Hello,

We make survey equipment and sell it through specialist dealers. Their customers inspect roofs and façades and want to stop climbing them. Please design us a multirotor inspection drone of the 550 mm class, measured from motor to motor across the craft. We expect to sell about 3,000 a year.

It carries our action camera: 59 x 41 x 21 mm, 74 g, with a 23 mm lens barrel, its own cell and a video output. The picture must stay steady and level while the craft banks up to 35°. It must tilt from straight down to 25° above the horizon, show no landing gear when level, and reach the pilot live on 5.8 GHz. Control is by our 2.4 GHz radio. The drone must hold position and heading by satellite and compass, and the pilot, standing behind it, should see its status at a glance.

We need ten minutes of hover on one 11.1 V battery, the voltage our dealers' chargers serve. Our accessories weigh up to 150 g and clamp to 10 mm rails at 60 mm centres, which the drone must offer under its body.

Ready to fly, without an accessory, it may weigh 2.6 kg. For our customers' vans it may measure 900 mm over the turning propellers and 350 mm in height.

It flies in dry weather and strong sun, and lands on grass and gravel. It should stand on a 15° slope with the camera at least 25 mm off level ground. It must survive a 3 g landing, and a 40 N sideways knock on whatever stands highest. If one motor stops over a client's roof, the craft should come down under power.

Dealers do the repairs. They should be able to change a broken arm with hand tools and no soldering, and to load settings over micro USB without opening anything.

Regards

## Design

**What the brief asks in newtons**

- Hover: 2.44 kg is my mass budget, so 23.9 N, or 3.99 N a rotor on six.
- Landing at 3 g with an accessory: 2.59 x 9.81 x 3 = 76 N, at worst on one leg.
- Full thrust: I size for 9 N a rotor.
- Knock: 40 N at the top of the craft.

**1. Six rotors, because one may stop**

A quadcopter is simpler, but loses its balance with one motor. Eight motors on a 550 mm circle stand 210 mm apart, which forces 8 inch propellers: less disc area than six of 10 inch, and two more drives to carry. Six stand 275 mm apart. An 11 inch propeller (279 mm) would overlap its neighbour; 10 inch leaves 21 mm between tips. If one rotor stops, its opposite can be throttled back, and four give 4 x 9 = 36 N against 23.9 N.

**2. Ten minutes from one pack**

- Ideal power is 3.99^1.5 / √(2 x 1.2 x 0.0507) = 22.8 W a rotor. At 45 % overall efficiency that is 51 W, or 27.5 A for six, and about 28.5 A with the electronics.
- Using 80 % of 7 Ah gives 5.6 / 28.5 h = 11.8 minutes, and 5.6 / 31 h = 10.8 minutes with a 150 g accessory. A 6 Ah pack is 90 g lighter, but with the accessory it gives only 4.8 / 29.5 h = 9.8 minutes. A second 610 g pack takes the craft to 3.05 kg, over the limit.
- At about 5,100 rpm, hover needs 38 W / 534 rad/s = 0.071 N m. The motor gives 0.10 N m continuously. Torque grows with thrust, so 9 N takes about 0.16 N m, all of the motor's peak.

The motor drives the propeller directly. Two 3 x 8 x 4 bearings stand in the base's tube, and a clip under the lower one takes the thrust. The bell is vented for cooling, which dry weather allows. Clockwise rotors have left-hand nuts, so the propellers' drag tends to tighten their nuts.

**3. Arms that are also the frame's posts**

Two 1.6 mm FR4 plates stand 37.5 mm apart, with the arm roots as posts between them. The lower plate is also the power board, which saves a separate distribution harness.

Tube arms would need clamps, motor mounts and posts. A PA6-GF30 moulding holds all of these in one piece. At the plate's edge, full thrust gives 9 x 165 = 1,485 N mm. Two 3 mm rails and a 2.5 mm spine, 10.5 mm deep, have a modulus of about 156 mm³, so the stress is about 10 MPa.

The speed controllers hang under the arms, with their outer half below the propeller. Their leads pass through an arch between the posts that is open below, so an arm lifts off over soldered wires.

**4. Landing gear out of the picture**

Two arches of 3 mm nylon carry skids 214 mm apart. The skid tips end 16 mm behind the camera's front face, out of a level view. With the mass centre about 180 mm up, the craft tips sideways at atan(107 / 180) = 31°.

On one leg, 76 N acts 37.4 mm outboard of the lower leg bolt: 2,840 N mm on 161 mm³, or 18 MPa. The two 5.5 mm bars beside the slot below that bolt see more: 145 / 16.5 + 203 / 15.1 + 30 / 16.5 = 24 MPa, from bending, shear across the slot and compression. The bracket's shelf sees about 19 MPa if its bolt takes the whole reaction. The gear bolts stand in opposed ends of the lower plate's slots, so the gear can't turn.

**5. A camera that neither shakes nor drags the nose down**

The gimbal hangs on the same 10 mm rails that carry accessories. Its rubber grommets slide by hand, so it can be moved for balance. Two axes do; the craft itself turns to aim.

- Each motor gives 0.04 N m. A camera 10 mm out of balance needs 0.074 x 9.81 x 0.01 = 0.007 N m.
- The pitch motor sits left of the roll axis to balance the camera on the right.
- Four hollow silicone dampers, estimated at 0.53 N/mm each, carry about 240 g. That gives 15 Hz, well below the 85 Hz or so of the rotors in hover.
- The battery's middle lies 41 mm behind the centre and the video sender hangs at the tail, against the gimbal.

**6. A compass away from the current**

Wires 4.5 mm apart with 30 A make 2e-7 x 30 x 0.0045 / 0.1² = 2.7 µT at 100 mm. At 20 mm it would be 25 times that, more than the earth's field. So compass and satellite receiver stand on a mast, 80 mm above the top plate.

A 40 N knock at the puck's top bends the 5 mm rod by 40 x 78.8 = 3,150 N mm, or 257 MPa. 6061 yields near 275 MPa; 7075 at about 500 MPa leaves a factor of nearly two. Flats on the rod and two unlike pegs fix the compass's heading.

**7. Signals and wires**

- The control aerials run down the front legs, away from the video sender at the tail.
- The status lamp sits on the right rear leg facing aft, and holds the micro USB port.
- Gimbal, sender and regulator have fuses. The motors have none, since a blown fuse would stop a rotor.
- Wires cross the gimbal's axes in slack loops: motor leads on one edge of the hanger, signals on the other.

**Making 3,000 a year**

- Arms, legs, cross brackets, propellers, sender panel, hooks and damper plates: moulded PA6-GF30, with thin, even walls, and draft on the deep ones.
- Lamp and puck housings: moulded ASA, for the sun. Autopilot case: ABS. Lens: PC.
- Motor bases and bell caps: turned and milled 6061. Shafts: headed, hardened and ground.
- Gimbal brackets: laser-cut, bent 5052 sheet, stiffer than nylon and free of moulds.
- Skids and rails: one sawn 10 x 1 tube, 330 mm long.
- Bought: wound stators, magnets, bearings, gimbal motors and controller, radio, video sender, battery, grommets and screws.

**Putting it together**

1. Build the speed controllers; solder all supply leads to the bare lower plate.
2. Build the motors, screw them to the arms, and set the arms over the leads.
3. Join the arches, push in skids and rails, and bolt the gear on.
4. Fit autopilot, regulator, receiver and lamp.
5. Slide on the sender and gimbal, then plug the rails.
6. Fit the top plate, mast, puck and battery; propellers last.

To change an arm, the dealer takes off the battery, mast and top plate, removes two screws below, unplugs the motor, cuts one tie and peels off one piece of tape. The motor then moves to the new arm on its four screws.

**Verdict on each target**

- Class and width: met, 550 mm, and 804 mm against 900 mm.
- Height: met, 304 mm against 350 mm.
- Mass: to be weighed; 2.44 kg by budget, against 2.6 kg.
- Hover: to be tested; 11.8 minutes by estimate, 10.8 with a 150 g accessory.
- Camera fit: met on nominal sizes only, with 41.1 mm between the clamp's screws for 41 mm, and a 23.5 mm ring for the 23 mm barrel. The camera's tolerances, the barrel's place and the kind of video socket must be asked of the buyer.
- Level to 35°, tilt from -90° to +25°: missed when the craft leans. In a hover it is met, with ±40° and -90° to +30°. When the craft leans forward, its lean comes off the upper tilt, and when it leans back, off the lower. Leaning 35° forward, the camera stops at 30 - 35 = -5° and can't look level, so the pitch axis must turn from -125° to +60°; its clearances and the slack of its wires have to be worked out for that. The model below has neither this wider tilt nor the parking clip asked for under ground clearance, and can't be released until both are in. At full roll the camera clears the dampers by only 2.4 mm.
- Steady picture: to be tested.
- No landing gear in a level view: met, as the skids end 16 mm behind the camera's face. The front propellers begin about 32° above the horizon, so a wide lens tilted up will show them, and so will a level view when the craft leans far forward.
- Live video, radio, position and heading: provided; range and compass error to be tested.
- Status and micro USB: met, with the lamp facing aft and the port open in its side, but how well the lamp shows in strong sun is to be tested.
- 11.1 V and accessory rails: met, with a 3S pack and 10 mm rails 2 x 30 = 60 mm apart.
- Ground clearance: missed with the gimbal switched off; not yet shown with it powered, 29 mm with the camera level and 25.8 mm at the worst tilt, after 2.35 N / 2.12 N/mm = 1.1 mm of sag in the dampers. Their stiffness is an estimate, and 1.9 mm of sag would use up the margin over 25 mm, so it must be measured, and the dampers stiffened if it is more. Switched off, the gimbal is limp and the camera can swing lower. It needs a parking clip to hold it level, pushed on after switching off and pulled off before the battery is connected: one loose part more to look after. Its shape, and where it grips the gimbal clear of the wires, have to be worked out.
- Slope: met against tipping, 31° by estimate for a 15° slope; grip on hard ground is to be tested.
- 3 g landing: to be tested. I haven't worked the thin webs' bending out of their plane, and on hard ground the legs' eyes touch before the skids. Before release the webs have to be worked out with the load entering there.
- 40 N knock: the rod holds. The inserts under the mast, at about 180 N on one screw, and the puck's bond are to be tested.
- One motor stopped: thrust suffices by estimate, but four rotors at 23.9 / 4 = 5.98 N need about 0.106 N m each, 6 % over the continuous rating, and with an accessory, at 2.59 x 9.81 / 4 = 6.4 N, about 0.114 N m, 14 % over, so the craft must land at once. How long the windings stand this has to be worked out against the time to descend. Control is to be tested, and heading may be lost.
- Dry weather: met, though grit can enter the open motors. Landing on grass and gravel is to be tested; if grit harms the motors, their vents need a mesh.
- Strong sun: the lamp and puck housings are ASA; the nylon's ageing is to be tested.
- Arm change: met without soldering, but it takes 24 screws in the top plate. A new speed controller does need soldering.

design.py (build123d, millimetres) builds the pieces and their assembly, and ends with product, the parts list, where each made piece names the folder of its shop programs. Its other words: bodies: what moves as one, the first standing still; joins: how the copies of a body hold; joints: a tree, each at 0 in the pose drawn; order: each copy with the way it comes from, and how far; show: about six seconds of the product at work; yearly: how many are made in a year; spec: the ratings, loads, sizes and flows of such a product; drives: what moves each axis; tools: tool points with their payload; balances: it walks, flies, swims or balances; harnesses: wires and cables with their ends, holds and runs, cut to length. Part 1 of 3:

FILE: design.py
"""Inspection hexacopter, 550 mm class, with skid gear and a two-axis camera gimbal. The nose points to +y."""
from functools import cache
from math import cos, pi, radians, sin, sqrt, tan

from build123d import *


# Airframe
ROTORS = 6
MOTOR_R = 275
DECK = 210  # underside of the top plate
POST_H = 37.5
FLOOR = DECK - POST_H  # upper face of the bottom plate
PLATE_T, PLATE_R, PLATE_FLAT = 1.6, 110, 77.5
LOBE_HALF, FLAT_HALF, BAY_R = 16, 21.5, 20
TOP_SCREWS = [(x, s * y) for x, y in ((-6, 11.5), (-25.5, 8)) for s in (1, -1)]  # from the lobe's tip
POST_SCREWS = [(-7.3, 10.5), (-7.3, -10.5)]
SCREW_LAND = 5.6  # plated ring round each screw hole of the plates
STRAP_SLOTS = [(20.5, 19, 26), (16.5, 35, 24)]  # x, y, length
STRAP_SLOT_W = 6.5
ARC_SLOTS = [(37, 5.5), (54, 7.5)]  # radius, width
ARC_SLOT_SPAN = 36
ESC_PADS = (76, 5.5)  # radius, half pitch
BATTERY_PADS = (7, -69)  # half pitch, y
AUX_PADS = {"J8": [(-30, -51), (-30, -56)], "J9": [(-18.5, -71), (-23.5, -71)], "J10": [(2.5, 71), (-2.5, 71)]}  # regulator, video sender, gimbal
M25_CLEAR, M3_CLEAR = 2.8, 3.4
M25_INSERT, M3_INSERT, INSERT_L = 3.5, 4, 5
TAPPING_PILOT, TAPPING_CLEAR = 1.75, 2.4  # for 2.2 mm thread-forming screws
DRAFT, RIB_DRAFT = 1, 0.6

# Arm: x from the lobe's tip, z from the top plate's underside
ARM_L = MOTOR_R - PLATE_R
PAD_R, PAD_TOP, PAD_UNDER = 20, -1, -6  # an M3 x 8 ends flush with the motor's floor
BEAM_TOP, BEAM_UNDER, BILGE_R = -0.5, -11, 3.2
ROOT_END, ROOT_HALF, POST_CORE = -32, 13, 17.5
FLANK = [(-12, 16.8), (68, 12), (ARM_L - 3, 19.4)]  # three points of each side's arc
ARM_SIDE = [(-34, 0), (-34, PAD_UNDER - 0.3), (-11.6, PAD_UNDER - 0.3, 14), (-11, -POST_H), (-3.6, -POST_H), (-3.1, BEAM_UNDER, 20),
            (147, BEAM_UNDER), (151, PAD_UNDER), (190, PAD_UNDER), (190, PAD_TOP), (144, PAD_TOP), (135, 1, 20), (100, BEAM_TOP, 200),
            (35, BEAM_TOP, 200), (0.4, 1.3), (0.3, 0)]
ROOT_POCKETS = [(-26.8, 0, 5, 7, 4)] + [(x, s * y, *size) for x, y, *size in ((-1.3, 10.8, 2.4, 5.6, 16), (-11.2, 9.6, 3.4, 2.6, 11.5), (-18.2, 9.6, 7, 2.6, 4.5))
                                        for s in (1, -1)]  # x, y, length, width, depth; against sinks in the solid root
RAIL_W, RIB_W = 3, 2.5
TRUSS_FIRST, TRUSS_PITCH, TRUSS_BAYS, TRUSS_SLOPE = 21, 29.5, 4, 0.85
FOOT_T = 6  # 8 would leave voids where its bars meet
FOOT = [(145.5, -8), (146, -54, 4), (161.7, -54, 4), (179.6, -5.5), (150, -5.5)]
FOOT_WINDOWS = [[(149.5, -10, 3), (149.7, -28.5, 2.5), (169, -23, 2.5), (175.2, PAD_UNDER), (152, PAD_UNDER)],
                [(149.8, -32.4, 2.5), (150, -50, 2.5), (159, -50, 2.5), (167.2, -27.5, 2.5)]]
MOTOR_HOLES = [(9.5, 45), (8, 135), (9.5, 225), (8, 315)]  # radius, angle: the 16 x 19 M3 motor pattern

# Rotor motor 2212: z from the pad
MOTOR_D, BASE_FLOOR, BASE_H, BASE_RIM = 28, 3, 6.4, 1.5
BASE_SPOKE, BASE_VENT_H = 6.5, 5.2
LEAD_R, LEAD_Z = 11.5, 2.6  # where the phase leads leave their sleeve
TUBE_D, TUBE_SHOULDER_D, TUBE_BORE = 10, 12, 6.8
STATOR_D, STATOR_Z, STATOR_H, SLOTS = 22, 8.5, 12, 12
STATOR_TOP = STATOR_Z + STATOR_H
BEARING_BORE, BEARING_D, BEARING_W, BEARING_SPLIT = 3, 8, 4, 4.7  # 693ZZ
BEARING_Z = (0, STATOR_TOP - BEARING_W)  # the lower one is flush, so that the clip slides on below the base and turns in the arm's centre hole
SEAT_RELIEF_D, SEAT_RELIEF_W = 8.3, 0.7  # the reamer runs out in it
SHIM_T, CLIP_T, CLIP_GROOVE, GROOVE_W, CLIP_Z = 0.2, 0.6, 2.3, 0.7, -0.9  # DIN 6799 2.3; the shim is picked to leave 0.1 of end float
SHAFT_END, JOURNAL_D, SHAFT_HEAD_D, SHAFT_TOP = -2.2, BEARING_BORE - 0.004, 4, 30  # the journal is ground to g5
SHAFT_COLLAR_D, SHAFT_COLLAR_H = 5.8, 1.5  # the cap is pressed home against it
RING_BORE, RING_Z, RING_TOP = 26, 7, 23.5
POLES, MAGNET_T, MAGNET_W = 14, 1.7, 4.5
COMB_Z, COMB_GAP = STATOR_TOP - 1.2, MAGNET_W + 0.1  # teeth under the cap space the magnets
CAP_BORE, CAP_CEILING, CAP_RIM, CAP_CROWN, COLLAR_D = 23, 24.2, 25.5, 27.8, 13
CAP_VENTS, CAP_VENT_D, CAP_VENT_R, CAP_VENT_Z, CAP_HOLE_END = 6, 7, 10.5, 24, 31
HUB_Z, HUB_H, HUB_D = 29, 6.5, 14
STUD_D, STUD_FLATS, STUD_SHOULDER, STUD_THREAD, STUD_TOP = 8, 6.5, 33.5, 6, 42.5
RELIEF_D, RELIEF_W = 4.7, 2
NUT_AF, NUT_HEX, NUT_BLANK_D, NUT_D, NUT_TIP_D, NUT_H, NUT_OGIVE = 11, 3.5, 12.4, 10.6, 2, 14, 15
NUT_TAP, NUT_DRILL = 8.6, 10.3
PRESS, SPIGOT_PRESS, SLIP = 0.03, 0.05, 0.05
BEARING_SEAT = BEARING_D - 0.01  # reamed N7

# Propeller 10 x 4.5: radius, leading edge, trailing edge, thickness
PROP_PITCH, PROP_ROOT_ANGLE, PROP_LAND, BLADE_Z = 114.3, 24, 0.7, 1.15
BLADE = [(5, 4.4, -3.6, 3.2), (16, 7.8, -2.8, 3), (28, 9.5, -5.4, 2.7), (41, 10.6, -11, 2.4), (55, 11.3, -13.8, 2.2), (72, 11.8, -14.3, 2),
         (89, 11, -13.4, 1.8), (104, 9.1, -11.7, 1.5), (117, 6.1, -9, 1.3), (127, 1.5, -5.5, 1)]
BLADE_ANGLES = [17, 25, 35, -26, -16, 89]

# Speed controller and regulator inside their sleeves
PCB_T, THIN_PCB_T = 1.6, 1
ESC_L, ESC_W, ESC_X, ESC_TIE_X = 50, 24, 44, 50
PART_ROOM, GAP_PAD_T, SPREADER_T, SPREADER_L, SLEEVE_T = 6.1, 0.5, 1.21, 40, 0.4
ESC_Z = BEAM_UNDER - SLEEVE_T - PART_ROOM - PCB_T
BULLET_PIN, BULLET_SOCKET_D, BULLET_SOCKET_L, BULLET_FLAT, BULLET_D, BULLET_PLUG_L = 3.5, 4.5, 8, 2.15, 5.2, 10  # 3.5 mm bullet connectors
PHASE_PITCH, BULLET_X, BULLET_Z = 7.6, ESC_L / 2 + 3.6, PCB_T + BULLET_FLAT
ESC_SLEEVE_L = 54
REG_L, REG_W, REG_AT = 36, 20, (8, -50)
TAPE_T = 1

# Autopilot and receiver
CASE_W, CASE_L, CASE_R, WALL = 33, 46, 3.5, 1.5
CASE_SEAT, LID_H = 4, 11
CASE_RIM = CASE_SEAT + PCB_T
PILOT_W, PILOT_L = 29, 42
CASE_POSTS = (11, 17.5)
CASE_SCREWS = [CASE_POSTS, (-CASE_POSTS[0], -CASE_POSTS[1])]
HEADER_PITCH, END_SOCKETS_X = 8.8, -3
LATCH_BAY_W, LATCH_BAY_DEPTH = 22, 4.5
HEADERS = [(1, 1), (-1, 1), (-1, 0), (-1, -1), (1, -1), (1, 0)]  # side and row of each speed controller's plug
RX_L, RX_W, RX_H, RX_Y = 36, 20, 11, 54
WHISKER_X, WHISKER_D, WHISKER_ANGLE, WHISKER_TIP = 14, 1.13, 40, 36  # the last 31 mm of each aerial, a quarter wave, have no screen

# Satellite puck and mast
MAST_ARM, MAST_D, MAST_L = 2, 5, 72
MAST_FLAT_X, MAST_FLAT_L, MAST_FLAT_Z = 2, 5, 5  # set screws on two flats in line give the compass its heading
SOCKET_FLANGE, SOCKET_T, SOCKET_D, SOCKET_H, SOCKET_FLOOR = 23, 2.5, 10, 14, 4
SET_SCREW_L, SET_SCREW_Z = 3, SOCKET_FLOOR + MAST_FLAT_Z
PEG_HOLES, PEG_H, PEG_PLAY = [(8, 2.8), (-8, 2)], 2, 0.15  # y, diameter: unlike, so that the puck fits one way only
FOOT_HOLES = [(y, M25_CLEAR) for _, y in TOP_SCREWS[2:]]
SOCKET_POINT = SOCKET_FLOOR - 0.3 * MAST_D
PUCK_D, PUCK_SEAT, PUCK_H, PUCK_PCB_D = 46, 3.2, 12.4, 40
PUCK_RIM = PUCK_SEAT + THIN_PCB_T
PUCK_SCREWS, PUCK_COUNTERBORE = [(0, 15), (0, -15)], 2.1

# Status lamp
LAMP_W, LAMP_H, LAMP_R, LAMP_PCB, LAMP_SEAT, LENS_D = 26, 8, 3, 20, 2.5, 8
LAMP_X, LAMP_Z, LAMP_LEAD_X, LAMP_LEAD_D = 113, 56, -5, 2.6
USB_EDGE, USB_TONGUE, USB_W, USB_H = 12.2, 10, 8.6, 3.1  # micro USB-B socket in its outer side, by which the autopilot is set up

# Battery
PACK_L, PACK_W, PACK_H, PACK_PAD_T = 155, 42, 44, 3
WRAP_LIP, WRAP_T = 4, 0.6  # the shrink wrap is open at the pack's right end
PACK_Z = DECK + PLATE_T + PACK_PAD_T
STRAP_X, STRAP_W, STRAP_T, STRAP_SLANT = -15.4, 15, 1.2, 12
PACK_X, PACK_Y = 10, -STRAP_SLOTS[0][1] - STRAP_T / 2 - PACK_W / 2  # set back to balance the gimbal

# Skid gear
PIPE_D, PIPE_WALL, PIPE_L = 10, 1, 330
SKID_X, SKID_Y, SKID_Z = 107, -27, 11
RAIL_X, RAIL_Y, RAIL_Z = 30, 10, 140  # 10 mm payload rails at 60 mm centres
WEB_T, ARCH_Y = 3, 30
LEG_CENTRE, LEG_R, LEG_W, LEG_FROM, LEG_TO = (-40, 33), 155, 18, -6, 55  # x, z of the right leg's centre of curvature; angles about it
LEG_SLOTS, LEG_SLOT_W = [(4, 11), (20, 28.5), (34, 40.5)], 7
SPACER_ANGLES, BOLT_ANGLES = (-1.5, 15.5), (45, 51)
SPACER_D, SPACER_L, SPACER_TAP, SPACER_DRILL = 6, 2 * ARCH_Y - WEB_T, 7, 9
EYE_D, EYE_R, GROMMET_D, GROMMET_LIP = 14, 11, 16.5, 2
SHELF_W, SHELF_END, SHELF_CHEEK, SHELF_DEPTH = 18, 6, 2.2, 9.5  # the brackets' seats under the bottom plate
GEAR_BOLT_ANGLE = radians(180 / ROTORS - ARC_SLOT_SPAN / 2)  # the four bolts stand in opposed ends of the outer slots, so the gear can't turn
GEAR_BOLT_X, GEAR_BOLT_Y = ARC_SLOTS[1][0] * cos(GEAR_BOLT_ANGLE), ARC_SLOTS[1][0] * sin(GEAR_BOLT_ANGLE)
SHELF_TOP, SHELF_BOLT = FLOOR - PLATE_T - RAIL_Z, ARCH_Y - WEB_T - GEAR_BOLT_Y  # above the rails; inboard of the web
BUSH_D, BUSH_T, BUSH_SPIGOT_D, BUSH_SPIGOT_L = 12, 1.5, ARC_SLOTS[1][1] - 0.25, 1
WASHER_D, WASHER_T = 9, 0.8
GRIP, SHRINK = 0.5, 0.2  # by which rubber, and heat-shrink tube, are drawn into what they grip
SLIDING_EYE_D = 14.3  # the grommet has room to swell and grips by its stretch, so gimbal and sender are pushed along the rails by hand
TIP_D, TIP_L, TIP_DEPTH, BAND_D, BAND_L, PLUG_D, PLUG_HEAD = 14, 24, 21, 13, 28, 12, 6

# Video sender on its panel
PANEL_Y, PANEL_HALF, PANEL_DROP, LOOP_W, LOOP_DROP = -87, 54, 53, 42, 68
VTX_W, VTX_H, VTX_T, VTX_X, VTX_Z = 50, 40, 18, 5, 109
VTX_SCREWS, VTX_SOCKETS, FAN_X = (20, 15), (-12, 6), 4
SMA_D, SMA_L, SMA_GRIP, AERIAL_ELBOW, AERIAL_L, AERIAL_LEAN = 6.35, 13, 5, 26, 84, 6

# Gimbal
GIMBAL_Y, GIMBAL_Z = 122, 56  # middle of the dampers; height of both axes
HOOK_Y, HOOK_DROP = 40, 17.5
LUG_W, LUG_H, LUG_HOLE = 9, 7.5, 6.3
DAMPER_XY, DAMPER_GAP, DAMPER_NECK, DAMPER_BORE, DAMPER_PLATE_T, DAMPER_PLATE_W = 24, 9, 7, 4.4, 2, 64
DAMPER_D, DAMPER_SHOULDER, DAMPER_WALL = 15, 9, 1  # hollow, 40 Shore A: 0.53 N/mm each, on which the gimbal bounces at 15 Hz
UPPER_Z = RAIL_Z - HOOK_DROP - DAMPER_PLATE_T
LOWER_Z = UPPER_Z - DAMPER_GAP - DAMPER_PLATE_T
CONTROL_W, CONTROL_HOLES, CONTROL_SEAT = 36, 30.5, 6  # the 30.5 mm board pattern
CONTROL_SOCKETS = {"power": ((0, -18), (0, -1), 7.9, "PH"), "tilt": ((8, -18), (0, -1), 7, "GH"), "sensor": ((-18, 0), (-1, 0), 8.2, "GH"),
                   "roll": ((18, -4.5), (1, 0), 7, "GH"), "pitch": ((18, 4.5), (1, 0), 7, "GH")}  # mouth, way out, width, JST series
SOCKET_HEIGHT = 4.4
JST_SOCKETS = {"GH": (5, SOCKET_HEIGHT, 3), "PH": (6, 5.7, 4.5)}  # length, height, depth of the mouth; 1 A and 2 A a pin
SHEET_T, BEND_R, THIN_SHEET_T, BAND_W = 3.04, 3.5, 1.52, 24
GM_D, GM_H, GM_BASE, GM_PCD, GM_THREAD = 28, 18, 4.5, 16, 4  # gimbal motor 2208
HANGER_Y, HANGER_FLANGE, HANGER_SCREWS = 90, 40, (18, 33)
ROLL_ARM_Y = HANGER_Y + SHEET_T + GM_H
ROLL_ARM_X, PITCH_Y = 44, 147  # pitch motor and camera balance about the roll axis
CRADLE_X = -ROLL_ARM_X + SHEET_T + GM_H
CAM_W, CAM_H, CAM_T, CAM_GAP, CRADLE_L, SENSOR_L = 59, 41, 21, 15, 61, 18
LEDGE_AT, LEDGE_L, LEDGE_W, LEDGE_STRAP = 71, 18, 5, 8  # a finger under the camera's far end and the lower clamp screw set it level
VIDEO_PLUG_W, VIDEO_PLUG_T = 10, 6
CAM_LENS_D, CAM_LENS_X, CAM_LENS_Z, CLAMP_SCREW_Z = 23, 15, 4, CAM_H / 2 + 1.3


def polar(r, angle):
    return r * cos(radians(angle)), r * sin(radians(angle))


def outline(points, plane=Plane.XY):
    """A polygon; a third number rounds that corner."""
    with BuildSketch(plane) as sketch:
        with BuildLine():
            Polyline(*[p[:2] for p in points], close=True)
        make_face()
        for x, y, r in [p for p in points if len(p) == 3]:
            fillet(sketch.vertices().sort_by_distance((x, y, 0))[0], r)
    return sketch.sketch


def half_section(points):
    """Radius and height of a round piece."""
    return outline(points, Plane.XZ)


def rounded(w, h, r, plane=Plane.XY, at=((0, 0),)):
    with BuildSketch(plane) as sketch:
        with Locations(*at):
            RectangleRounded(w, h, r)
    return sketch.sketch


def discs(d, plane=Plane.XY, at=((0, 0),)):
    with BuildSketch(plane) as sketch:
        with Locations(*at):
            Circle(d / 2)
    return sketch.sketch


def level(z):
    return Plane.XY.offset(z)


def drafted(sketch, height, angle):
    """A level sketch drawn up or down, narrowing."""
    prism = Solid.extrude(sketch.face(), (0, 0, height))
    return prism.draft(prism.faces().filter_by(Plane.XY, reverse=True), Plane(sketch.center(), z_dir=(0, 0, height)), angle)


def corners(x, y):
    return [(x, y), (-x, y), (-x, -y), (x, -y)]


UP, DOWN = (0, 0, 1), (0, 0, -1)
ON_BASE = (Align.CENTER, Align.CENTER, Align.MIN)
CUT = Mode.SUBTRACT


# ---------------------------------------------------------------- airframe
def flank(x):
    """Half the arm's width."""
    arc = Edge.make_three_point_arc(*FLANK)
    return arc.arc_center.Y - sqrt(arc.radius ** 2 - (x - arc.arc_center.X) ** 2)


def between_flanks(inset, z):
    with BuildSketch(level(z)) as sketch:
        with BuildLine():
            left = ThreePointArc(*[(x, y - inset) for x, y in FLANK])
            right = ThreePointArc(*[(x, inset - y) for x, y in FLANK])
            Line(left @ 0, right @ 0)
            Line(left @ 1, right @ 1)
        make_face()
    return sketch.sketch


def truss_cells():
    """The openings on one side of the spine: triangles under each pair of diagonals, trapezoids between them."""
    spine, web = RIB_W / 2, RIB_W * sqrt(1 + TRUSS_SLOPE ** 2)
    nodes = [TRUSS_FIRST + k * TRUSS_PITCH for k in range(TRUSS_BAYS + 1)]
    edge = lambda x: flank(x) - RAIL_W
    run = lambda x: (edge(x) - spine) * TRUSS_SLOPE
    on_rail = lambda x: (x, edge(x), 0.9)
    on_spine = lambda x: (x, spine, 0.9)
    first, last = nodes[0], nodes[-1]
    cells = [[on_spine(2.2), on_spine(first - run(first) - web), on_rail(first - web), on_rail(2.2)],
             [on_spine(last - run(last)), on_spine(last + 5.5), on_rail(last + 10), on_rail(last)]]
    for a, b in zip(nodes, nodes[1:]):
        cells.append([on_spine(a - run(a)), on_spine(a + run(a)), on_rail(a)])
        cells.append([on_spine(a + run(a) + web), on_spine(b - run(b) - web), on_rail(b - web), on_rail(a + web)])
    return cells


@cache
def arm_openings():
    """All that opens upward: truss, root window, pad vents and screw holes."""
    top = level(2)
    with BuildPart() as openings:
        for cell in truss_cells():
            add(drafted(outline(cell, top), BEAM_UNDER - 10, RIB_DRAFT))
        mirror(about=Plane.XZ)
        loft([between_flanks(inset, z) for inset, z in ((0, 3), (0.5, -4.5), (4.8, -9), (4.95, -21))], ruled=True, mode=Mode.INTERSECT)
        add(drafted(rounded(20, 12.4, 2.5, top, [(-12, 0)]), -21, RIB_DRAFT))
        for angle in range(0, 360, 90):
            add(drafted(outline([(6.5, 0, 2.5), (17, -9.5, 3), (17, 9.5, 3)], Plane((ARM_L, 0, 2), (*polar(1, angle), 0), UP)), PAD_UNDER - 2, DRAFT))
        add(drafted(discs(9, top, [(ARM_L, 0)]), PAD_UNDER - 2, DRAFT))
        extrude(discs(M3_CLEAR, Plane((ARM_L, 0, 2)), [polar(*hole) for hole in MOTOR_HOLES]), 2 - PAD_UNDER, dir=DOWN)
    return openings.part


@cache
def foot_windows(reach):
    """Both windows of the stub foot, from its middle plane out to -y."""
    with BuildPart() as windows:
        for window in FOOT_WINDOWS:
            extrude(outline(window, Plane.XZ), reach, taper=-RIB_DRAFT)
        split(bisect_by=level(PAD_UNDER), keep=Keep.BOTTOM)
    return windows.part


@cache
def cable_arch():
    """The passage between the root posts."""
    with BuildPart() as arch:
        extrude(outline([(-6.8, -40), (6.8, -40), (6.4, -12, 6), (-6.4, -12, 6)], Plane.YZ.offset(-30)), 50)
    return arch.part


@cache
def root_pockets():
    """They core out the root, under the top plate."""
    with BuildPart() as pockets:
        for x, y, length, width, depth in ROOT_POCKETS:
            add(drafted(rounded(length, width, 1, level(2), [(x, y)]), -2 - depth, RIB_DRAFT))
    return pockets.part


def make_arm():
    with BuildPart() as arm:
        add(drafted(between_flanks(0, PAD_UNDER), 8, DRAFT))
        add(drafted(between_flanks(0, PAD_UNDER), -POST_H, RIB_DRAFT))
        root = outline([(-8, -ROOT_HALF), (-8, ROOT_HALF), (ROOT_END, ROOT_HALF, 6), (ROOT_END, -ROOT_HALF, 6)], level(PAD_UNDER))
        add(drafted(root, 8, DRAFT))
        add(drafted(root, -POST_H, RIB_DRAFT))
        with Locations((ARM_L, 0, PAD_UNDER)):
            Cone(PAD_R, PAD_R - 8 * tan(radians(DRAFT)), 8, align=ON_BASE)
        extrude(outline(ARM_SIDE, Plane.XZ), 30, both=True, mode=Mode.INTERSECT)
        bilge = [e for e in arm.edges() if abs(e.center().Y) > 10 and -4 < e.center().X < 140 and -POST_H + 1 < e.center().Z < BEAM_UNDER + 0.1]
        fillet(bilge, BILGE_R)
        add(cable_arch(), mode=CUT)
        add(arm_openings(), mode=CUT)
        add(root_pockets(), mode=CUT)
        with BuildPart():
            extrude(outline(FOOT, Plane.XZ), FOOT_T, both=True)
            extrude(rounded(50, FOOT_T, 1, level(PAD_UNDER), [(ARM_L - 2, 0)]), 50, dir=DOWN, taper=RIB_DRAFT, mode=Mode.INTERSECT)
            with Locations((ARM_L, 0, PAD_UNDER - 50)), Locations(*[polar(*hole) for hole in MOTOR_HOLES]):
                Cone(3.6, 3.1, 50, align=ON_BASE, mode=CUT)  # notches that let the motor screws pass
        add(foot_windows(PAD_R + 2), mode=CUT)
        mirror(foot_windows(PAD_R + 2), about=Plane.XZ, mode=CUT)
        for top, bottom in zip(TOP_SCREWS, POST_SCREWS):  # the insert holes run on, to core the posts out
            add(drafted(discs(M25_INSERT, Plane.XY, [top]), -POST_CORE, RIB_DRAFT), mode=CUT)
            extrude(discs(M25_INSERT, level(-POST_H), [bottom]), POST_CORE, taper=RIB_DRAFT, mode=CUT)
        extrude(discs(M25_INSERT, Plane.XY, TOP_SCREWS[2:]), -INSERT_L - 0.3, mode=CUT)
    return arm.part


def plate_outline():
    lobe = [Vector(PLATE_R, s * LOBE_HALF) for s in (-1, 1)]
    bay = [Vector(PLATE_FLAT, s * FLAT_HALF).rotate(Axis.Z, 180 / ROTORS) for s in (-1, 1)]
    turned = [(p.rotate(Axis.Z, 360 / ROTORS * k), r) for k in range(ROTORS) for p, r in zip(lobe + bay, (1.5, 1.5, BAY_R, BAY_R))]
    return outline([(p.X, p.Y, r) for p, r in turned])


def make_top_plate():
    with BuildPart() as plate:
        with BuildSketch():
            add(plate_outline())
            window = outline([(63, -27, 3), (63, 27, 3), (47.5, 12, 14), (47.5, -12, 14)])
            with PolarLocations(0, ROTORS, 180 / ROTORS):
                add(window, mode=CUT)
            for x, y, length in STRAP_SLOTS:
                with Locations(*corners(x, y)):
                    SlotOverall(length, STRAP_SLOT_W, mode=CUT)
            with PolarLocations(PLATE_R, ROTORS), Locations(*TOP_SCREWS):
                Circle(M25_CLEAR / 2, mode=CUT)
        extrude(amount=PLATE_T)
    return plate.part


def arc_slot(centre, radius, start, end, width):
    with BuildSketch() as slot:
        with BuildLine(mode=Mode.PRIVATE):
            path = CenterArc(centre, radius, start, end - start)
        SlotArc(path, width)
    return slot.sketch


def make_bottom_plate():
    with BuildPart() as plate:
        with BuildSketch():
            add(plate_outline())
            for bay in (-30, 30, 90, 150, 210):  # the tail bay carries the battery pads
                for radius, width in ARC_SLOTS:
                    add(arc_slot((0, 0), radius, bay - ARC_SLOT_SPAN / 2, bay + ARC_SLOT_SPAN / 2, width), mode=CUT)
            with PolarLocations(PLATE_R, ROTORS), Locations(*POST_SCREWS):
                Circle(M25_CLEAR / 2, mode=CUT)
        extrude(amount=PLATE_T)
    return plate.part


# ---------------------------------------------------------------- rotor drive
def base_vent():
    """One of four openings between the base's spokes, open to the outside."""
    tip, reach = BASE_SPOKE / 2 * sqrt(2), 12
    inner = TUBE_SHOULDER_D / 2 + 0.3
    return [(tip + reach, -reach), (tip + reach, reach), (tip, 0, (inner - tip) / (sqrt(2) - 1))]


def make_motor_base():
    r, seat, bore = MOTOR_D / 2, BEARING_SEAT / 2, TUBE_BORE / 2
    lower, upper = BEARING_Z[0] + BEARING_W, BEARING_Z[1]
    with BuildPart() as base:
        revolve(half_section([(seat + 0.3, 0), (r - 0.4, 0), (r, 0.4), (r, BASE_H), (r - BASE_RIM, BASE_H), (r - BASE_RIM, BASE_FLOOR),
                              (TUBE_SHOULDER_D / 2, BASE_FLOOR), (TUBE_SHOULDER_D / 2, STATOR_Z), (TUBE_D / 2, STATOR_Z), (TUBE_D / 2, STATOR_TOP - 0.3),
                              (TUBE_D / 2 - 0.3, STATOR_TOP), (seat + 0.3, STATOR_TOP), (seat, STATOR_TOP - 0.3), (seat, upper), (bore, upper),
                              (bore, lower), (seat, lower), (seat, 0.3)]), Axis.Z)
        for z in (lower - SEAT_RELIEF_W, upper):
            extrude(discs(SEAT_RELIEF_D, level(z)), SEAT_RELIEF_W, mode=CUT)
        for angle in range(0, 360, 90):
            extrude(outline(base_vent(), Plane.XY.rotated((0, 0, angle))), BASE_VENT_H, dir=UP, mode=CUT)
        extrude(discs(3, Plane.XY, [polar(*hole) for hole in MOTOR_HOLES]), BASE_FLOOR, mode=CUT)
    return base.part


def make_stator_core():
    with BuildPart() as core:
        with BuildSketch():
            Circle(STATOR_D / 2)
            Circle(STATOR_D / 2 - 0.8, mode=CUT)
            with PolarLocations(STATOR_D / 2, SLOTS, 180 / SLOTS):
                Rectangle(3, 1.3, mode=CUT)
            Circle(6.4)
            with PolarLocations(8.3, SLOTS):
                Rectangle(4.6, 1.6)
            Circle((TUBE_D + SLIP) / 2, mode=CUT)
        extrude(amount=STATOR_H)
        chamfer(core.edges().filter_by(GeomType.CIRCLE).group_by(SortBy.RADIUS)[0], 0.3)
    return core.part


def make_stator_winding():
    """Twelve coils, their links, and the sleeve that takes the three leads out through a vent."""
    with BuildPart() as winding:
        for k in range(SLOTS):
            with BuildSketch(Plane.YZ.rotated((0, 0, 360 / SLOTS * k)).offset(6.7)):
                with Locations((0, STATOR_H / 2)):
                    SlotOverall(STATOR_H + 4, 3.4, rotation=90)
                    Rectangle(1.6, STATOR_H, mode=CUT)
            extrude(amount=3.3)
        revolve(half_section([(7.5, -2.4), (9, -2.4), (9, -1.2), (7.5, -1.2)]), Axis.Z)
        low, high = LEAD_Z - STATOR_Z - 1.3, LEAD_Z - STATOR_Z + 1.3
        extrude(outline([(-7.2, -2.2), (-9.6, -2.2), (-9.6, high), (-LEAD_R, high), (-LEAD_R, low), (-7.2, low, 2)], Plane.XZ), 2.2, both=True)
    return winding.part


def make_ring(outer, inner, height):
    with BuildPart() as ring:
        with BuildSketch():
            Circle(outer / 2)
            Circle(inner / 2, mode=CUT)
        extrude(amount=height)
    return ring.part


def make_bearing_outer():
    with BuildPart() as ring:
        add(make_ring(BEARING_D, BEARING_SPLIT + 0.1, BEARING_W))
        chamfer(ring.edges().filter_by(GeomType.CIRCLE).group_by(SortBy.RADIUS)[-1], 0.2)
    return ring.part


def make_bearing_inner():
    with BuildPart() as ring:
        add(make_ring(BEARING_SPLIT, BEARING_BORE, BEARING_W))
        chamfer(ring.edges().filter_by(GeomType.CIRCLE).group_by(SortBy.RADIUS)[0], 0.2)
    return ring.part


def make_shim():
    return make_ring(4.6, BEARING_BORE + 0.1, SHIM_T)


def make_e_clip():
    with BuildPart() as clip:
        with BuildSketch():
            Circle(3)
            Circle(CLIP_GROOVE / 2, mode=CUT)
            Rectangle(4, 1.95, align=(Align.MIN, Align.CENTER), mode=CUT)
        extrude(amount=CLIP_T)
    return clip.part


def shaft_profile(stock=0):
    journal, head, collar = JOURNAL_D / 2 + stock, (SHAFT_HEAD_D + PRESS) / 2 + stock, SHAFT_COLLAR_D / 2
    shoulder, under, stop = STATOR_TOP - stock, CAP_CEILING - SHAFT_COLLAR_H - stock, CAP_CEILING + stock
    return [(0, SHAFT_END), (journal - 0.3, SHAFT_END), (journal, SHAFT_END + 0.3), (journal, shoulder), (head, shoulder), (head, under), (collar, under),
            (collar, stop), (head, stop), (head, SHAFT_TOP - 0.3), (head - 0.3, SHAFT_TOP), (0, SHAFT_TOP)]


def make_motor_shaft():
    with BuildPart() as shaft:
        revolve(half_section(shaft_profile()), Axis.Z)
        revolve(half_section([(CLIP_GROOVE / 2, CLIP_Z), (2, CLIP_Z), (2, CLIP_Z + GROOVE_W), (CLIP_GROOVE / 2, CLIP_Z + GROOVE_W)]), Axis.Z, mode=CUT)
    return shaft.part


def cap_top_profile():
    """From the stud's tip down to the rim."""
    thread, stud = STUD_THREAD / 2, (STUD_D - 2 * SLIP) / 2
    return [(thread - 0.7, STUD_TOP), (thread, STUD_TOP - 0.7), (thread, STUD_SHOULDER), (stud - 0.3, STUD_SHOULDER), (stud, STUD_SHOULDER - 0.3), (stud, HUB_Z),
            (COLLAR_D / 2, HUB_Z), (COLLAR_D / 2, CAP_CROWN), (MOTOR_D / 2, CAP_RIM), (MOTOR_D / 2, RING_TOP)]


def make_bell_cap():
    spigot, bore = (RING_BORE + SPIGOT_PRESS) / 2, SHAFT_HEAD_D / 2
    with BuildPart() as cap:
        revolve(half_section([(0, STUD_TOP), *cap_top_profile(), (spigot, RING_TOP), (spigot, COMB_Z + 0.3), (spigot - 0.3, COMB_Z), (CAP_BORE / 2, COMB_Z),
                              (CAP_BORE / 2, CAP_CEILING), (bore + 0.3, CAP_CEILING), (bore, CAP_CEILING + 0.3), (bore, CAP_HOLE_END), (0, CAP_HOLE_END + 1.2)]), Axis.Z)
        with BuildSketch(level(COMB_Z)):
            with PolarLocations(CAP_BORE / 2, POLES):
                Rectangle(4, COMB_GAP)
        extrude(amount=STATOR_TOP - COMB_Z, mode=CUT)
        revolve(half_section([(RELIEF_D / 2, STUD_SHOULDER), (4, STUD_SHOULDER), (4, STUD_SHOULDER + RELIEF_W), (RELIEF_D / 2, STUD_SHOULDER + RELIEF_W)]), Axis.Z, mode=CUT)
        with BuildSketch(level(CAP_VENT_Z)):
            with PolarLocations(CAP_VENT_R + 4, CAP_VENTS):
                SlotCenterToCenter(8, CAP_VENT_D)
        extrude(amount=6, mode=CUT)
        with BuildSketch(level(HUB_Z)):
            with PolarLocations(STUD_FLATS / 2 - SLIP + 1, 2, 90):
                Rectangle(2, STUD_D)
        extrude(amount=STUD_SHOULDER - HUB_Z, mode=CUT)
    return cap.part


def make_flux_ring():
    outer, inner, h = MOTOR_D / 2, RING_BORE / 2, RING_TOP - RING_Z
    with BuildPart() as ring:
        revolve(half_section([(inner, 0), (outer, 0), (outer, h - 0.2), (outer - 0.2, h), (inner + 0.3, h), (inner, h - 0.3)]), Axis.Z)
    return ring.part


def make_magnet():
    outer = RING_BORE / 2 - 0.03
    with BuildPart() as magnet:
        with BuildSketch():
            Circle(outer)
            Circle(outer - MAGNET_T, mode=CUT)
            Rectangle(RING_BORE, MAGNET_W, align=(Align.MIN, Align.CENTER), mode=Mode.INTERSECT)
        extrude(amount=STATOR_H)
    return magnet.part


def blade_slope(r):
    """Rise of the blade's flat underside across the chord: constant pitch, eased off toward the hub."""
    return min(PROP_PITCH / (2 * pi * r), tan(radians(PROP_ROOT_ANGLE)), r / 40 + 0.05)


def blade_section(r, lead, trail, thickness, hand):
    """A flat-bottomed aerofoil with a land at each edge. hand: 1 turns anticlockwise, -1 clockwise."""
    def at(share, height):
        y = lead + (trail - lead) * share
        return hand * y, BLADE_Z + y * blade_slope(r) - PROP_LAND / 2 + height

    crown = [at(share, PROP_LAND + (thickness - PROP_LAND) * rise) for share, rise in ((0, 0), (0.1, 0.62), (0.33, 1), (0.66, 0.68), (1, 0))]
    with BuildSketch(Plane.YZ.offset(r)) as section:
        with BuildLine():
            Spline(*crown)
            Polyline(crown[-1], at(1, 0), at(0, 0), crown[0])
        make_face()
    return section.sketch


def make_propeller(hand):
    with BuildPart() as propeller:
        blade = loft([blade_section(*row, hand) for row in BLADE])
        add(blade, rotation=(0, 0, 180))
        lean = tan(radians(DRAFT))
        revolve(half_section([(0, 0), (HUB_D / 2 - lean * BLADE_Z, 0), (HUB_D / 2, BLADE_Z), (HUB_D / 2 - lean * (HUB_H - BLADE_Z), HUB_H), (0, HUB_H)]), Axis.Z)
        with BuildSketch():
            Circle(STUD_D / 2 + SLIP)
            Rectangle(HUB_D, STUD_FLATS + 2 * SLIP, mode=Mode.INTERSECT)
        extrude(amount=HUB_H, mode=CUT)
    return propeller.part


def make_propeller_ccw():
    return make_propeller(1)


def make_propeller_cw():
    return make_propeller(-1)


def make_propeller_nut():
    with BuildPart() as nut:
        with BuildSketch(Plane.XZ):
            with BuildLine():
                Polyline((NUT_TIP_D / 2, NUT_H), (0, NUT_H), (0, 0), (NUT_BLANK_D / 2, 0), (NUT_BLANK_D / 2, NUT_HEX), (NUT_D / 2, NUT_HEX))
                RadiusArc((NUT_TIP_D / 2, NUT_H), (NUT_D / 2, NUT_HEX), NUT_OGIVE)
            make_face()
        revolve(axis=Axis.Z)
        with BuildSketch():
            RegularPolygon(NUT_AF / 2, 6, major_radius=False)
        extrude(amount=NUT_H, mode=Mode.INTERSECT)
        extrude(discs(STUD_THREAD), NUT_TAP, mode=CUT)
        revolve(half_section([(0, 0), (2.5, 0), (2.5, NUT_DRILL), (0, NUT_DRILL + 1.5)]), Axis.Z, mode=CUT)
    return nut.part


# ---------------------------------------------------------------- electronics
def make_slab(length, width, thickness, radius, holes=(), hole_d=TAPPING_CLEAR):
    with BuildPart() as slab:
        extrude(rounded(length, width, radius), thickness)
        if holes:
            extrude(discs(hole_d, Plane.XY, holes), thickness, mode=CUT)
    return slab.part


def make_esc_board():
    return make_slab(ESC_L, ESC_W, PCB_T, 1)


def make_gap_pad():
    return make_slab(SPREADER_L, ESC_W - 1, GAP_PAD_T, 1.5)


def make_heat_spreader():
    return make_slab(SPREADER_L, ESC_W - 1, SPREADER_T, 1.5)


def make_sleeve(length, width, below):
    """Heat-shrink tube as shrunk round a board whose underside is z = 0."""
    def section(half):
        return outline([(-half, -below, 0.2), (half, -below, 0.2), (half, PCB_T + PART_ROOM, 1.5), (-half, PCB_T + PART_ROOM, 1.5)])

    with BuildPart() as sleeve:
        with BuildSketch(Plane.YZ):
            offset(section((width - SHRINK) / 2), SLEEVE_T, mode=Mode.ADD)
            add(section((width - 1) / 2), mode=CUT)
            Rectangle(width, PCB_T, align=(Align.CENTER, Align.MIN), mode=CUT)  # it closes over the board's edges
        extrude(amount=length / 2, both=True)
    return sleeve.part


def make_esc_sleeve():
    return make_sleeve(ESC_SLEEVE_L, ESC_W, GAP_PAD_T + SPREADER_T)


def make_esc_tie():
    half, top, bottom = (ESC_W - SHRINK) / 2 + SLEEVE_T, BEAM_TOP, ESC_Z - GAP_PAD_T - SPREADER_T - SLEEVE_T
    with BuildPart() as band:
        with BuildSketch(Plane.YZ):
            inside = outline([(-half, bottom, 0.6), (half, bottom, 0.6), (half, top, 0.3), (-half, top, 0.3)])
            offset(inside, 1, mode=Mode.ADD)
            with Locations((half - 3, bottom - 2)):
                Rectangle(4.5, 4)
            add(inside, mode=CUT)
        extrude(amount=1.8, both=True)
    return band.part


def make_bullet_socket():
    r, bore = BULLET_SOCKET_D / 2, BULLET_PIN / 2
    with BuildPart() as socket:
        revolve(half_section([(0, -6.5), (bore, -6.5), (bore, -0.2), (bore + 0.2, 0), (r, 0), (r, -BULLET_SOCKET_L), (0, -BULLET_SOCKET_L)]), Axis.Z)
        split(bisect_by=Plane.YZ.offset(BULLET_FLAT), keep=Keep.BOTTOM)  # the flat that is soldered to the board
    return socket.part


def make_bullet_plug():
    r, pin = BULLET_D / 2, (BULLET_PIN + PRESS) / 2
    with BuildPart() as plug:
        revolve(half_section([(0, -6), (pin, -6, 1), (pin, 0), (r, 0), (r, BULLET_PLUG_L - 3), (1.5, BULLET_PLUG_L), (0, BULLET_PLUG_L)]), Axis.Z)
    return plug.part


def make_regulator_board():
    return make_slab(REG_L, REG_W, PCB_T, 1)


def make_regulator_sleeve():
    return make_sleeve(REG_L + 2, REG_W, 0)


def make_regulator_tape():
    return make_slab(30, 16, TAPE_T, 2)


def make_autopilot_tape():
    return make_slab(CASE_W - 4, 28, TAPE_T, 2)


def make_autopilot_board():
    return make_slab(PILOT_W, PILOT_L, PCB_T, 2, CASE_SCREWS)


@cache
def autopilot_tray_room():
    with BuildPart() as room:
        add(drafted(rounded(CASE_W - 2 * WALL, CASE_L - 2 * WALL, CASE_R - WALL, level(CASE_RIM)), WALL - CASE_RIM, DRAFT))
    return room.part


def make_autopilot_base():
    with BuildPart() as base:
        add(drafted(rounded(CASE_W, CASE_L, CASE_R, level(CASE_RIM)), -CASE_RIM, DRAFT))
        add(autopilot_tray_room(), mode=CUT)
        extrude(discs(8.6, level(WALL), CASE_SCREWS), CASE_SEAT - WALL, taper=DRAFT)
        extrude(discs(2.4, level(WALL), [(-x, y) for x, y in CASE_SCREWS]), CASE_SEAT - WALL, taper=DRAFT)
        extrude(discs(5.6, Plane.XY, CASE_SCREWS), CASE_SEAT - WALL, taper=DRAFT, mode=CUT)
        extrude(discs(TAPPING_CLEAR, Plane.XY, CASE_SCREWS), CASE_SEAT, mode=CUT)
    return base.part


def plug_windows():
    with BuildPart() as windows:
        extrude(rounded(CASE_W + 4, 3 * HEADER_PITCH + 1, 1), 3.8, taper=3)  # 2.54 mm servo plugs
        extrude(rounded(LATCH_BAY_W - 1, 15, 1, Plane.XY, [(s * END_SOCKETS_X, s * CASE_L / 2) for s in (1, -1)]), 4.8, taper=3)  # JST GH and SH sockets
    return windows.part


def latch_bays(wall=0):
    """The lid's ends are set back over the sockets, so that a finger reaches the plugs' latches."""
    with BuildPart() as bays:
        extrude(rounded(LATCH_BAY_W + 2 * wall, 2 * (LATCH_BAY_DEPTH + wall), 0.4 + wall, Plane.XY, [(s * END_SOCKETS_X, s * CASE_L / 2) for s in (1, -1)]), LID_H, taper=-DRAFT)
    return bays.part


def make_autopilot_lid():
    with BuildPart() as lid:
        extrude(rounded(CASE_W, CASE_L, CASE_R), LID_H, taper=DRAFT)
        fillet(lid.edges().group_by(Axis.Z)[-1], 1.5)
        with BuildPart(mode=CUT):
            extrude(rounded(CASE_W - 2 * WALL, CASE_L - 2 * WALL, CASE_R - WALL), LID_H - WALL, taper=DRAFT)
            add(latch_bays(WALL), mode=CUT)
        add(latch_bays(), mode=CUT)
        add(plug_windows(), mode=CUT)
        extrude(discs(4.6, Plane.XY, CASE_SCREWS), LID_H - WALL, taper=-RIB_DRAFT)
        extrude(discs(TAPPING_PILOT, Plane.XY, CASE_SCREWS), 8, mode=CUT)
    return lid.part


def make_receiver():
    with BuildPart() as receiver:
        extrude(rounded(RX_L, RX_W, 2), RX_H)
        chamfer(receiver.edges().group_by(Axis.Z)[-1], 1)
        for s in (1, -1):
            with Locations((s * (RX_L / 2 - 3), 0, RX_H / 2)):
                Box(6, 8, 3, mode=CUT)  # 2.54 mm servo socket
    return receiver.part


def socket_profile():
    return [(SOCKET_D / 2 - 0.5, SOCKET_H), (SOCKET_D / 2, SOCKET_H - 0.5), (SOCKET_D / 2, SOCKET_T + 0.5), (SOCKET_D / 2 + 0.5, SOCKET_T),
            (SOCKET_FLANGE / 2 - 0.3, SOCKET_T), (SOCKET_FLANGE / 2, SOCKET_T - 0.3), (SOCKET_FLANGE / 2, 0)]


def mast_socket(holes):
    """holes: y and diameter of those in the flange."""
    bore = MAST_D / 2 + SLIP
    with BuildPart() as socket:
        revolve(half_section([*socket_profile(), (0, 0), (0, SOCKET_POINT), (bore, SOCKET_FLOOR), (bore, SOCKET_H - 0.4), (bore + 0.4, SOCKET_H)]), Axis.Z)
        extrude(discs(3, Plane.YZ, [(0, SET_SCREW_Z)]), SOCKET_D, mode=CUT)
        for y, d in holes:
            extrude(discs(d, Plane.XY, [(0, y)]), SOCKET_T, mode=CUT)
    return socket.part


def make_mast_head():
    return mast_socket(PEG_HOLES)


def make_mast_foot():
    return mast_socket(FOOT_HOLES)


def make_mast():
    with BuildPart() as mast:
        extrude(discs(MAST_D), MAST_L)
        with Locations((MAST_FLAT_X, 0, MAST_FLAT_Z), (MAST_FLAT_X, 0, MAST_L - MAST_FLAT_Z)):
            Box(MAST_D, MAST_D, MAST_FLAT_L, align=(Align.MIN, Align.CENTER, Align.CENTER), mode=CUT)
    return mast.part


def make_puck_base():
    r = PUCK_D / 2
    with BuildPart() as base:
        revolve(half_section([(0, 0), (r - 0.3, 0, 2.5), (r, PUCK_RIM), (r - WALL, PUCK_RIM), (r - WALL - 0.2, WALL, 1), (0, WALL)]), Axis.Z)
        extrude(discs(7.4, level(WALL), PUCK_SCREWS), PUCK_SEAT - WALL, taper=DRAFT)
        extrude(discs(4.8, Plane.XY, PUCK_SCREWS), PUCK_COUNTERBORE, taper=DRAFT, mode=CUT)
        extrude(discs(TAPPING_CLEAR, Plane.XY, PUCK_SCREWS), PUCK_SEAT, mode=CUT)
        for y, d in PEG_HOLES:
            add(drafted(discs(d - PEG_PLAY, Plane.XY, [polar(y, 360 / ROTORS * MAST_ARM - 90)]), -PEG_H, DRAFT))
        chamfer(base.edges().group_by(Axis.Z)[0], 0.3)
    return base.part


def puck_lead_notch():
    return drafted(rounded(8, 5, 0.5, Plane.XY, [(PUCK_D / 2 - 1, 0)]), 3.8, 3)


def make_puck_dome():
    r, h = PUCK_D / 2, PUCK_H - PUCK_RIM
    with BuildPart() as dome:
        revolve(half_section([(0, h), (r - 1, h, 6.5), (r, 0), (r - WALL, 0), (r - WALL - 0.8, h - WALL, 5), (0, h - WALL)]), Axis.Z)
        extrude(discs(4.6, Plane.XY, PUCK_SCREWS), h - 1, taper=-RIB_DRAFT)
        extrude(discs(TAPPING_PILOT, Plane.XY, PUCK_SCREWS), 6, mode=CUT)
        add(puck_lead_notch(), mode=CUT)
    return dome.part


def make_puck_board():
    with BuildPart() as board:
        extrude(discs(PUCK_PCB_D), THIN_PCB_T)
        extrude(discs(TAPPING_CLEAR, Plane.XY, PUCK_SCREWS), THIN_PCB_T, mode=CUT)
    return board.part


def make_lamp_back():
    with BuildPart() as back:
        extrude(rounded(LAMP_W, LAMP_W, LAMP_R), WALL, taper=DRAFT)
        spigot = LAMP_W - 2 * WALL - 0.2
        extrude(rounded(spigot, spigot, LAMP_R - WALL, level(WALL)), LAMP_SEAT - WALL, taper=DRAFT)
        extrude(rounded(LAMP_PCB + 0.4, LAMP_PCB + 0.4, 1, level(WALL)), LAMP_SEAT - WALL, taper=-DRAFT, mode=CUT)
        extrude(rounded(8, USB_TONGUE + 2.4, 1, level(WALL), [(USB_EDGE, 0)]), LAMP_SEAT - WALL, taper=-DRAFT, mode=CUT)
    return back.part


def lamp_notches():
    """For the lead, the board's tongue and the socket on it."""
    with BuildPart() as notches:
        add(drafted(rounded(4.4, 6, 0.5, Plane.XY, [(LAMP_LEAD_X, LAMP_W / 2)]), 4.2, 3))
        add(drafted(rounded(6, USB_TONGUE + 0.5, 0.5, Plane.XY, [(LAMP_W / 2, 0)]), THIN_PCB_T + 0.1, 3))
        add(drafted(rounded(5, USB_W, 0.5, Plane.XY, [(LAMP_W / 2, 0)]), THIN_PCB_T + USB_H, 3))
    return notches.part


def make_lamp_case():
    h = LAMP_H - WALL
    with BuildPart() as case:
        extrude(rounded(LAMP_W, LAMP_W, LAMP_R), h, taper=DRAFT)
        fillet(case.edges().group_by(Axis.Z)[-1], 1.2)
        extrude(rounded(LAMP_W - 2 * WALL, LAMP_W - 2 * WALL, LAMP_R - WALL), h - WALL, taper=DRAFT, mode=CUT)
        extrude(discs(LENS_D + 0.2), h, mode=CUT)
        add(lamp_notches(), mode=CUT)
    return case.part


def make_lamp_lens():
    r = LENS_D / 2
    with BuildPart() as lens:
        revolve(half_section([(0, -1), (r + 1.5, -1), (r + 1.5, 0), (r, 0), (r - 0.05, WALL + 0.5, 0.5), (0, WALL + 0.5)]), Axis.Z)
    return lens.part


def make_lamp_board():
    edge, tongue = LAMP_PCB / 2, USB_TONGUE / 2
    half = [(USB_EDGE, tongue, 0.5), (edge, tongue, 1), (edge, edge, 1), (-edge, edge, 1)]
    with BuildPart() as board:
        extrude(outline(half + [(x, -y, r) for x, y, r in reversed(half)]), THIN_PCB_T, dir=UP)
    return board.part


def make_lamp_tape():
    return make_slab(16, 24, TAPE_T, 2)


def make_battery():
    half = PACK_L / 2
    with BuildPart() as battery:
        extrude(outline([(half, 0, 3), (half, PACK_H, 3), (-half + 6, PACK_H, 14), (-half, PACK_H / 2, 20), (-half + 6, 0, 14)], Plane.XZ), PACK_W / 2, both=True)
        fillet(battery.edges().filter_by(lambda e: abs(e.center().Y) > 1), 2.5)
        extrude(rounded(PACK_W - 2 * WRAP_LIP, PACK_H - 2 * WRAP_LIP, 5, Plane.YZ.offset(half), [(0, PACK_H / 2)]), -WRAP_T, mode=CUT)
    return battery.part


def make_balance_plug():
    """JST XH, four ways; its wires leave at x = 0."""
    with BuildPart() as plug:
        extrude(rounded(10.7, 4.1, 0.3, Plane.YZ), -7.5)
        extrude(rounded(12.3, 5.7, 0.3, Plane.YZ), -0.9)
        extrude(rounded(1.1, 1.1, 0.1, Plane.YZ.offset(-7.5), [(2.5 * k - 3.75, 0) for k in range(4)]), 5, mode=CUT)
    return plug.part


def make_battery_pad():
    return make_slab(100, 36, PACK_PAD_T, 3)


def make_battery_strap():
    """It runs aslant, from a slot in front of the pack to the tail window behind it."""
    top = PACK_Z + PACK_H - DECK
    with BuildPart() as strap:
        with BuildSketch(Plane.YZ):
            inside = outline([(-PACK_W, 0, 0.2), (0, 0, 0.2), (0, top, 2.5), (-PACK_W, top, 2.5)])
            offset(inside, STRAP_T, mode=Mode.ADD)
            with Locations((-PACK_W / 2, top + 1.4 * STRAP_T)):
                Rectangle(PACK_W - 10, 1.2 * STRAP_T)  # the hook-and-loop overlap
            add(inside, mode=CUT)
        extrude(amount=2 * STRAP_W, both=True)
        Box(STRAP_W, 3 * PACK_W, 3 * top, rotation=(0, 0, STRAP_SLANT), mode=Mode.INTERSECT)
    return strap.part


# ---------------------------------------------------------------- skid gear
def on_leg(angle, origin=(SKID_X, SKID_Z), r=LEG_R):
    """A point of the right leg's arc, as x and z from origin."""
    dx, dz = polar(r, angle)
    return LEG_CENTRE[0] + dx - origin[0], LEG_CENTRE[1] + dz - origin[1]


def make_leg():
    centre = on_leg(0, r=0)
    with BuildPart() as leg:
        with BuildSketch() as shape:
            add(arc_slot(centre, LEG_R, LEG_FROM, LEG_TO, LEG_W))
            Circle(EYE_R)
            Circle(EYE_D / 2, mode=CUT)
            for start, end in LEG_SLOTS:
                add(arc_slot(centre, LEG_R, start, end, LEG_SLOT_W), mode=CUT)
            with Locations(*[on_leg(a) for a in SPACER_ANGLES + BOLT_ANGLES]):
                Circle(M3_CLEAR / 2, mode=CUT)
        extrude(shape.sketch, WEB_T / 2, both=True)
    return leg.part

def bracket_shelf():
    """A channel that reaches inboard from the web and bridges the slot; its top is flat."""
    outer, inner, foot, end = SHELF_W / 2, SHELF_W / 2 - SHELF_CHEEK, SHELF_TOP - SHELF_DEPTH, SHELF_BOLT + SHELF_END
    under = SHELF_TOP - WEB_T - (SHELF_BOLT - WEB_T) * tan(radians(RIB_DRAFT))
    half = [(inner, under), (inner, foot), (outer, foot), (outer, SHELF_TOP + 1)]
    with BuildPart() as shelf:
        add(drafted(outline(half + [(-x, y) for x, y in reversed(half)], level(WEB_T / 2)), end - WEB_T / 2, RIB_DRAFT))
        extrude(outline([(SHELF_TOP, 0), (SHELF_TOP, end), (under - 1, end), (foot, 2 * WEB_T), (foot, 0)], Plane.YZ), SHELF_W, both=True, mode=Mode.INTERSECT)
        extrude(discs(M3_CLEAR, Plane.XZ.offset(-SHELF_TOP), [(0, SHELF_BOLT)]), SHELF_DEPTH, mode=CUT)
    return shelf.part


def make_cross_bracket():
    inner, outer, foot, origin = GEAR_BOLT_X - SHELF_W / 2, GEAR_BOLT_X + SHELF_W / 2, SHELF_TOP - SHELF_DEPTH, (0, RAIL_Z)
    half = [(36, 18, 6), (inner, foot), (inner, SHELF_TOP), (outer, SHELF_TOP), (outer, foot), (80, 2, 5),
            (70, -7, 5), (52, -4, 10), (38, -EYE_R, 10), (22, -EYE_R, 10), (14, -5, 10)]
    with BuildPart() as bracket:
        with BuildSketch():
            add(outline(half + [(-p[0], *p[1:]) for p in reversed(half)]))
            with Locations((RAIL_X, 0), (-RAIL_X, 0)):
                Circle(EYE_D / 2, mode=CUT)
            with Locations((0, 6.5)):
                SlotOverall(30, 9, mode=CUT)
            with Locations(*[(s * x, z) for x, z in (on_leg(a, origin) for a in BOLT_ANGLES) for s in (1, -1)]):
                Circle(M3_CLEAR / 2, mode=CUT)
        extrude(amount=WEB_T / 2, both=True)
        with Locations((GEAR_BOLT_X, 0), (-GEAR_BOLT_X, 0)):
            add(bracket_shelf())
    return bracket.part


def make_leg_spacer():
    r, half = SPACER_D / 2, SPACER_L / 2
    with BuildPart() as spacer:
        revolve(half_section([(0, 0), (r, 0), (r, half - 0.3), (r - 0.3, half), (1.5, half), (1.5, half - SPACER_TAP), (1.25, half - SPACER_TAP),
                              (1.25, half - SPACER_DRILL), (0, half - SPACER_DRILL - 0.75)]), Axis.Z)
        mirror(about=Plane.XY)
    return spacer.part


def bush_profile():
    spigot = BUSH_SPIGOT_D / 2
    return [(spigot - 0.3, -BUSH_SPIGOT_L), (spigot, 0.3 - BUSH_SPIGOT_L), (spigot, 0), (BUSH_D / 2, 0)]


def make_slot_bush():
    """It fills the end of the bottom plate's slot under a gear bolt."""
    with BuildPart() as bush:
        revolve(half_section([*bush_profile(), (BUSH_D / 2, BUSH_T), (M3_CLEAR / 2, BUSH_T), (M3_CLEAR / 2, -BUSH_SPIGOT_L)]), Axis.Z)
    return bush.part


def make_pipe():
    return make_ring(PIPE_D, PIPE_D - 2 * PIPE_WALL, PIPE_L)


def make_grommet(eye=EYE_D):
    bore, groove, lip, half = (PIPE_D - GRIP) / 2, eye / 2, GROMMET_D / 2, WEB_T / 2
    with BuildPart() as grommet:
        revolve(half_section([(bore, 0), (groove, 0), (groove, half), (lip, half), (lip, half + GROMMET_LIP, 1.5), (bore, half + GROMMET_LIP, 0.6)]), Axis.Z)
        mirror(about=Plane.XY)
    return grommet.part


def make_sliding_grommet():
    return make_grommet(SLIDING_EYE_D)


def make_skid_cap():
    r, bore = TIP_D / 2, (PIPE_D - GRIP) / 2
    with BuildPart() as cap:
        revolve(half_section([(bore + 0.5, 0), (r, 0), (r - 0.3, TIP_L, 4), (0, TIP_L), (0, TIP_DEPTH), (bore - 0.1, TIP_DEPTH), (bore, 0.5)]), Axis.Z)
    return cap.part


def make_skid_band():
    return make_ring(BAND_D, PIPE_D - GRIP, BAND_L)


def make_tube_plug():
    r, stem = PLUG_D / 2, PIPE_D / 2 - PIPE_WALL + GRIP / 2
    with BuildPart() as plug:
        revolve(half_section([(0, PLUG_HEAD), (r - 0.1, PLUG_HEAD, 4), (r, 0), (stem, 0), (stem - 0.05, -7), (stem - 0.7, -8), (2, -8), (1.8, 2, 1), (0, 2)]), Axis.Z)
    return plug.part


# ---------------------------------------------------------------- video link
def make_sender_panel():
    with BuildPart() as panel:
        with BuildSketch():
            half = [(LOOP_W / 2, -LOOP_DROP, 2), (LOOP_W / 2, -PANEL_DROP, 1), (PANEL_HALF, -PANEL_DROP, 2), (PANEL_HALF, 0, 4), (RAIL_X + 8, EYE_R, 8), (RAIL_X - 8, EYE_R, 8), (14, 5, 6)]
            add(outline(half + [(-p[0], *p[1:]) for p in reversed(half)]))
            for s in (1, -1):
                with Locations((s * RAIL_X, 0)):
                    Circle(SLIDING_EYE_D / 2, mode=CUT)
                with Locations((s * 41, -34)):
                    RectangleRounded(17, 30, 2, mode=CUT)
                with Locations((s * 43, -12.5)):
                    RectangleRounded(13, 6, 2, mode=CUT)
            with Locations((0, -PANEL_DROP - 6)):
                RectangleRounded(LOOP_W - 8, 11, 1.5, mode=CUT)
            with Locations((0, -LOOP_DROP + 4.5)):
                Circle(3.5)
                Circle(1.5, mode=CUT)
            with Locations((VTX_X, VTX_Z - RAIL_Z)), Locations(*corners(*VTX_SCREWS)):
                Circle(M25_CLEAR / 2, mode=CUT)
        extrude(amount=WEB_T / 2, both=True)
    return panel.part


def make_video_sender():
    with BuildPart() as sender:
        extrude(rounded(VTX_W, VTX_H, 2), VTX_T)
        with BuildSketch(level(VTX_T)):
            with Locations((FAN_X, 0)):
                Circle(18)
                Circle(6, mode=CUT)
                with PolarLocations(12, 9):
                    Rectangle(15, 3, rotation=25, mode=CUT)
                with Locations(*corners(16, 16)):
                    Circle(1.6)
        extrude(amount=-5, mode=CUT)
        extrude(discs(SMA_D, Plane.YZ.offset(VTX_W / 2), [(0, VTX_T / 2)]), SMA_L)  # SMA socket
        extrude(discs(2.5, Plane.XY, corners(*VTX_SCREWS)), 5, mode=CUT)
        for x, width in zip(VTX_SOCKETS, (4, 5.2)):
            with Locations((x, VTX_H / 2 - 1.5, VTX_T / 2)):
                Box(width, 3, SOCKET_HEIGHT, mode=CUT)  # JST GH sockets: two ways for the supply, three for the video
    return sender.part


def make_aerial():
    """Right-angle whip; its nut points along -x."""
    with BuildPart() as aerial:
        extrude(discs(9, Plane.YZ), 10)
        extrude(discs(8, Plane.YZ.offset(10)), AERIAL_ELBOW - 10)
        whip = Plane((AERIAL_ELBOW, 0, 0), (1, 0, 0), (0, -1, 0)).rotated((0, -AERIAL_LEAN, 0))
        revolve(outline([(0, 7), (5.2, 7, 3), (5.2, -38), (3.7, -44), (3, -AERIAL_L, 2.5), (0, -AERIAL_L)], whip), Axis(whip.origin, whip.y_dir))
        extrude(discs(SMA_D, Plane.YZ), SMA_GRIP, mode=CUT)
    return aerial.part
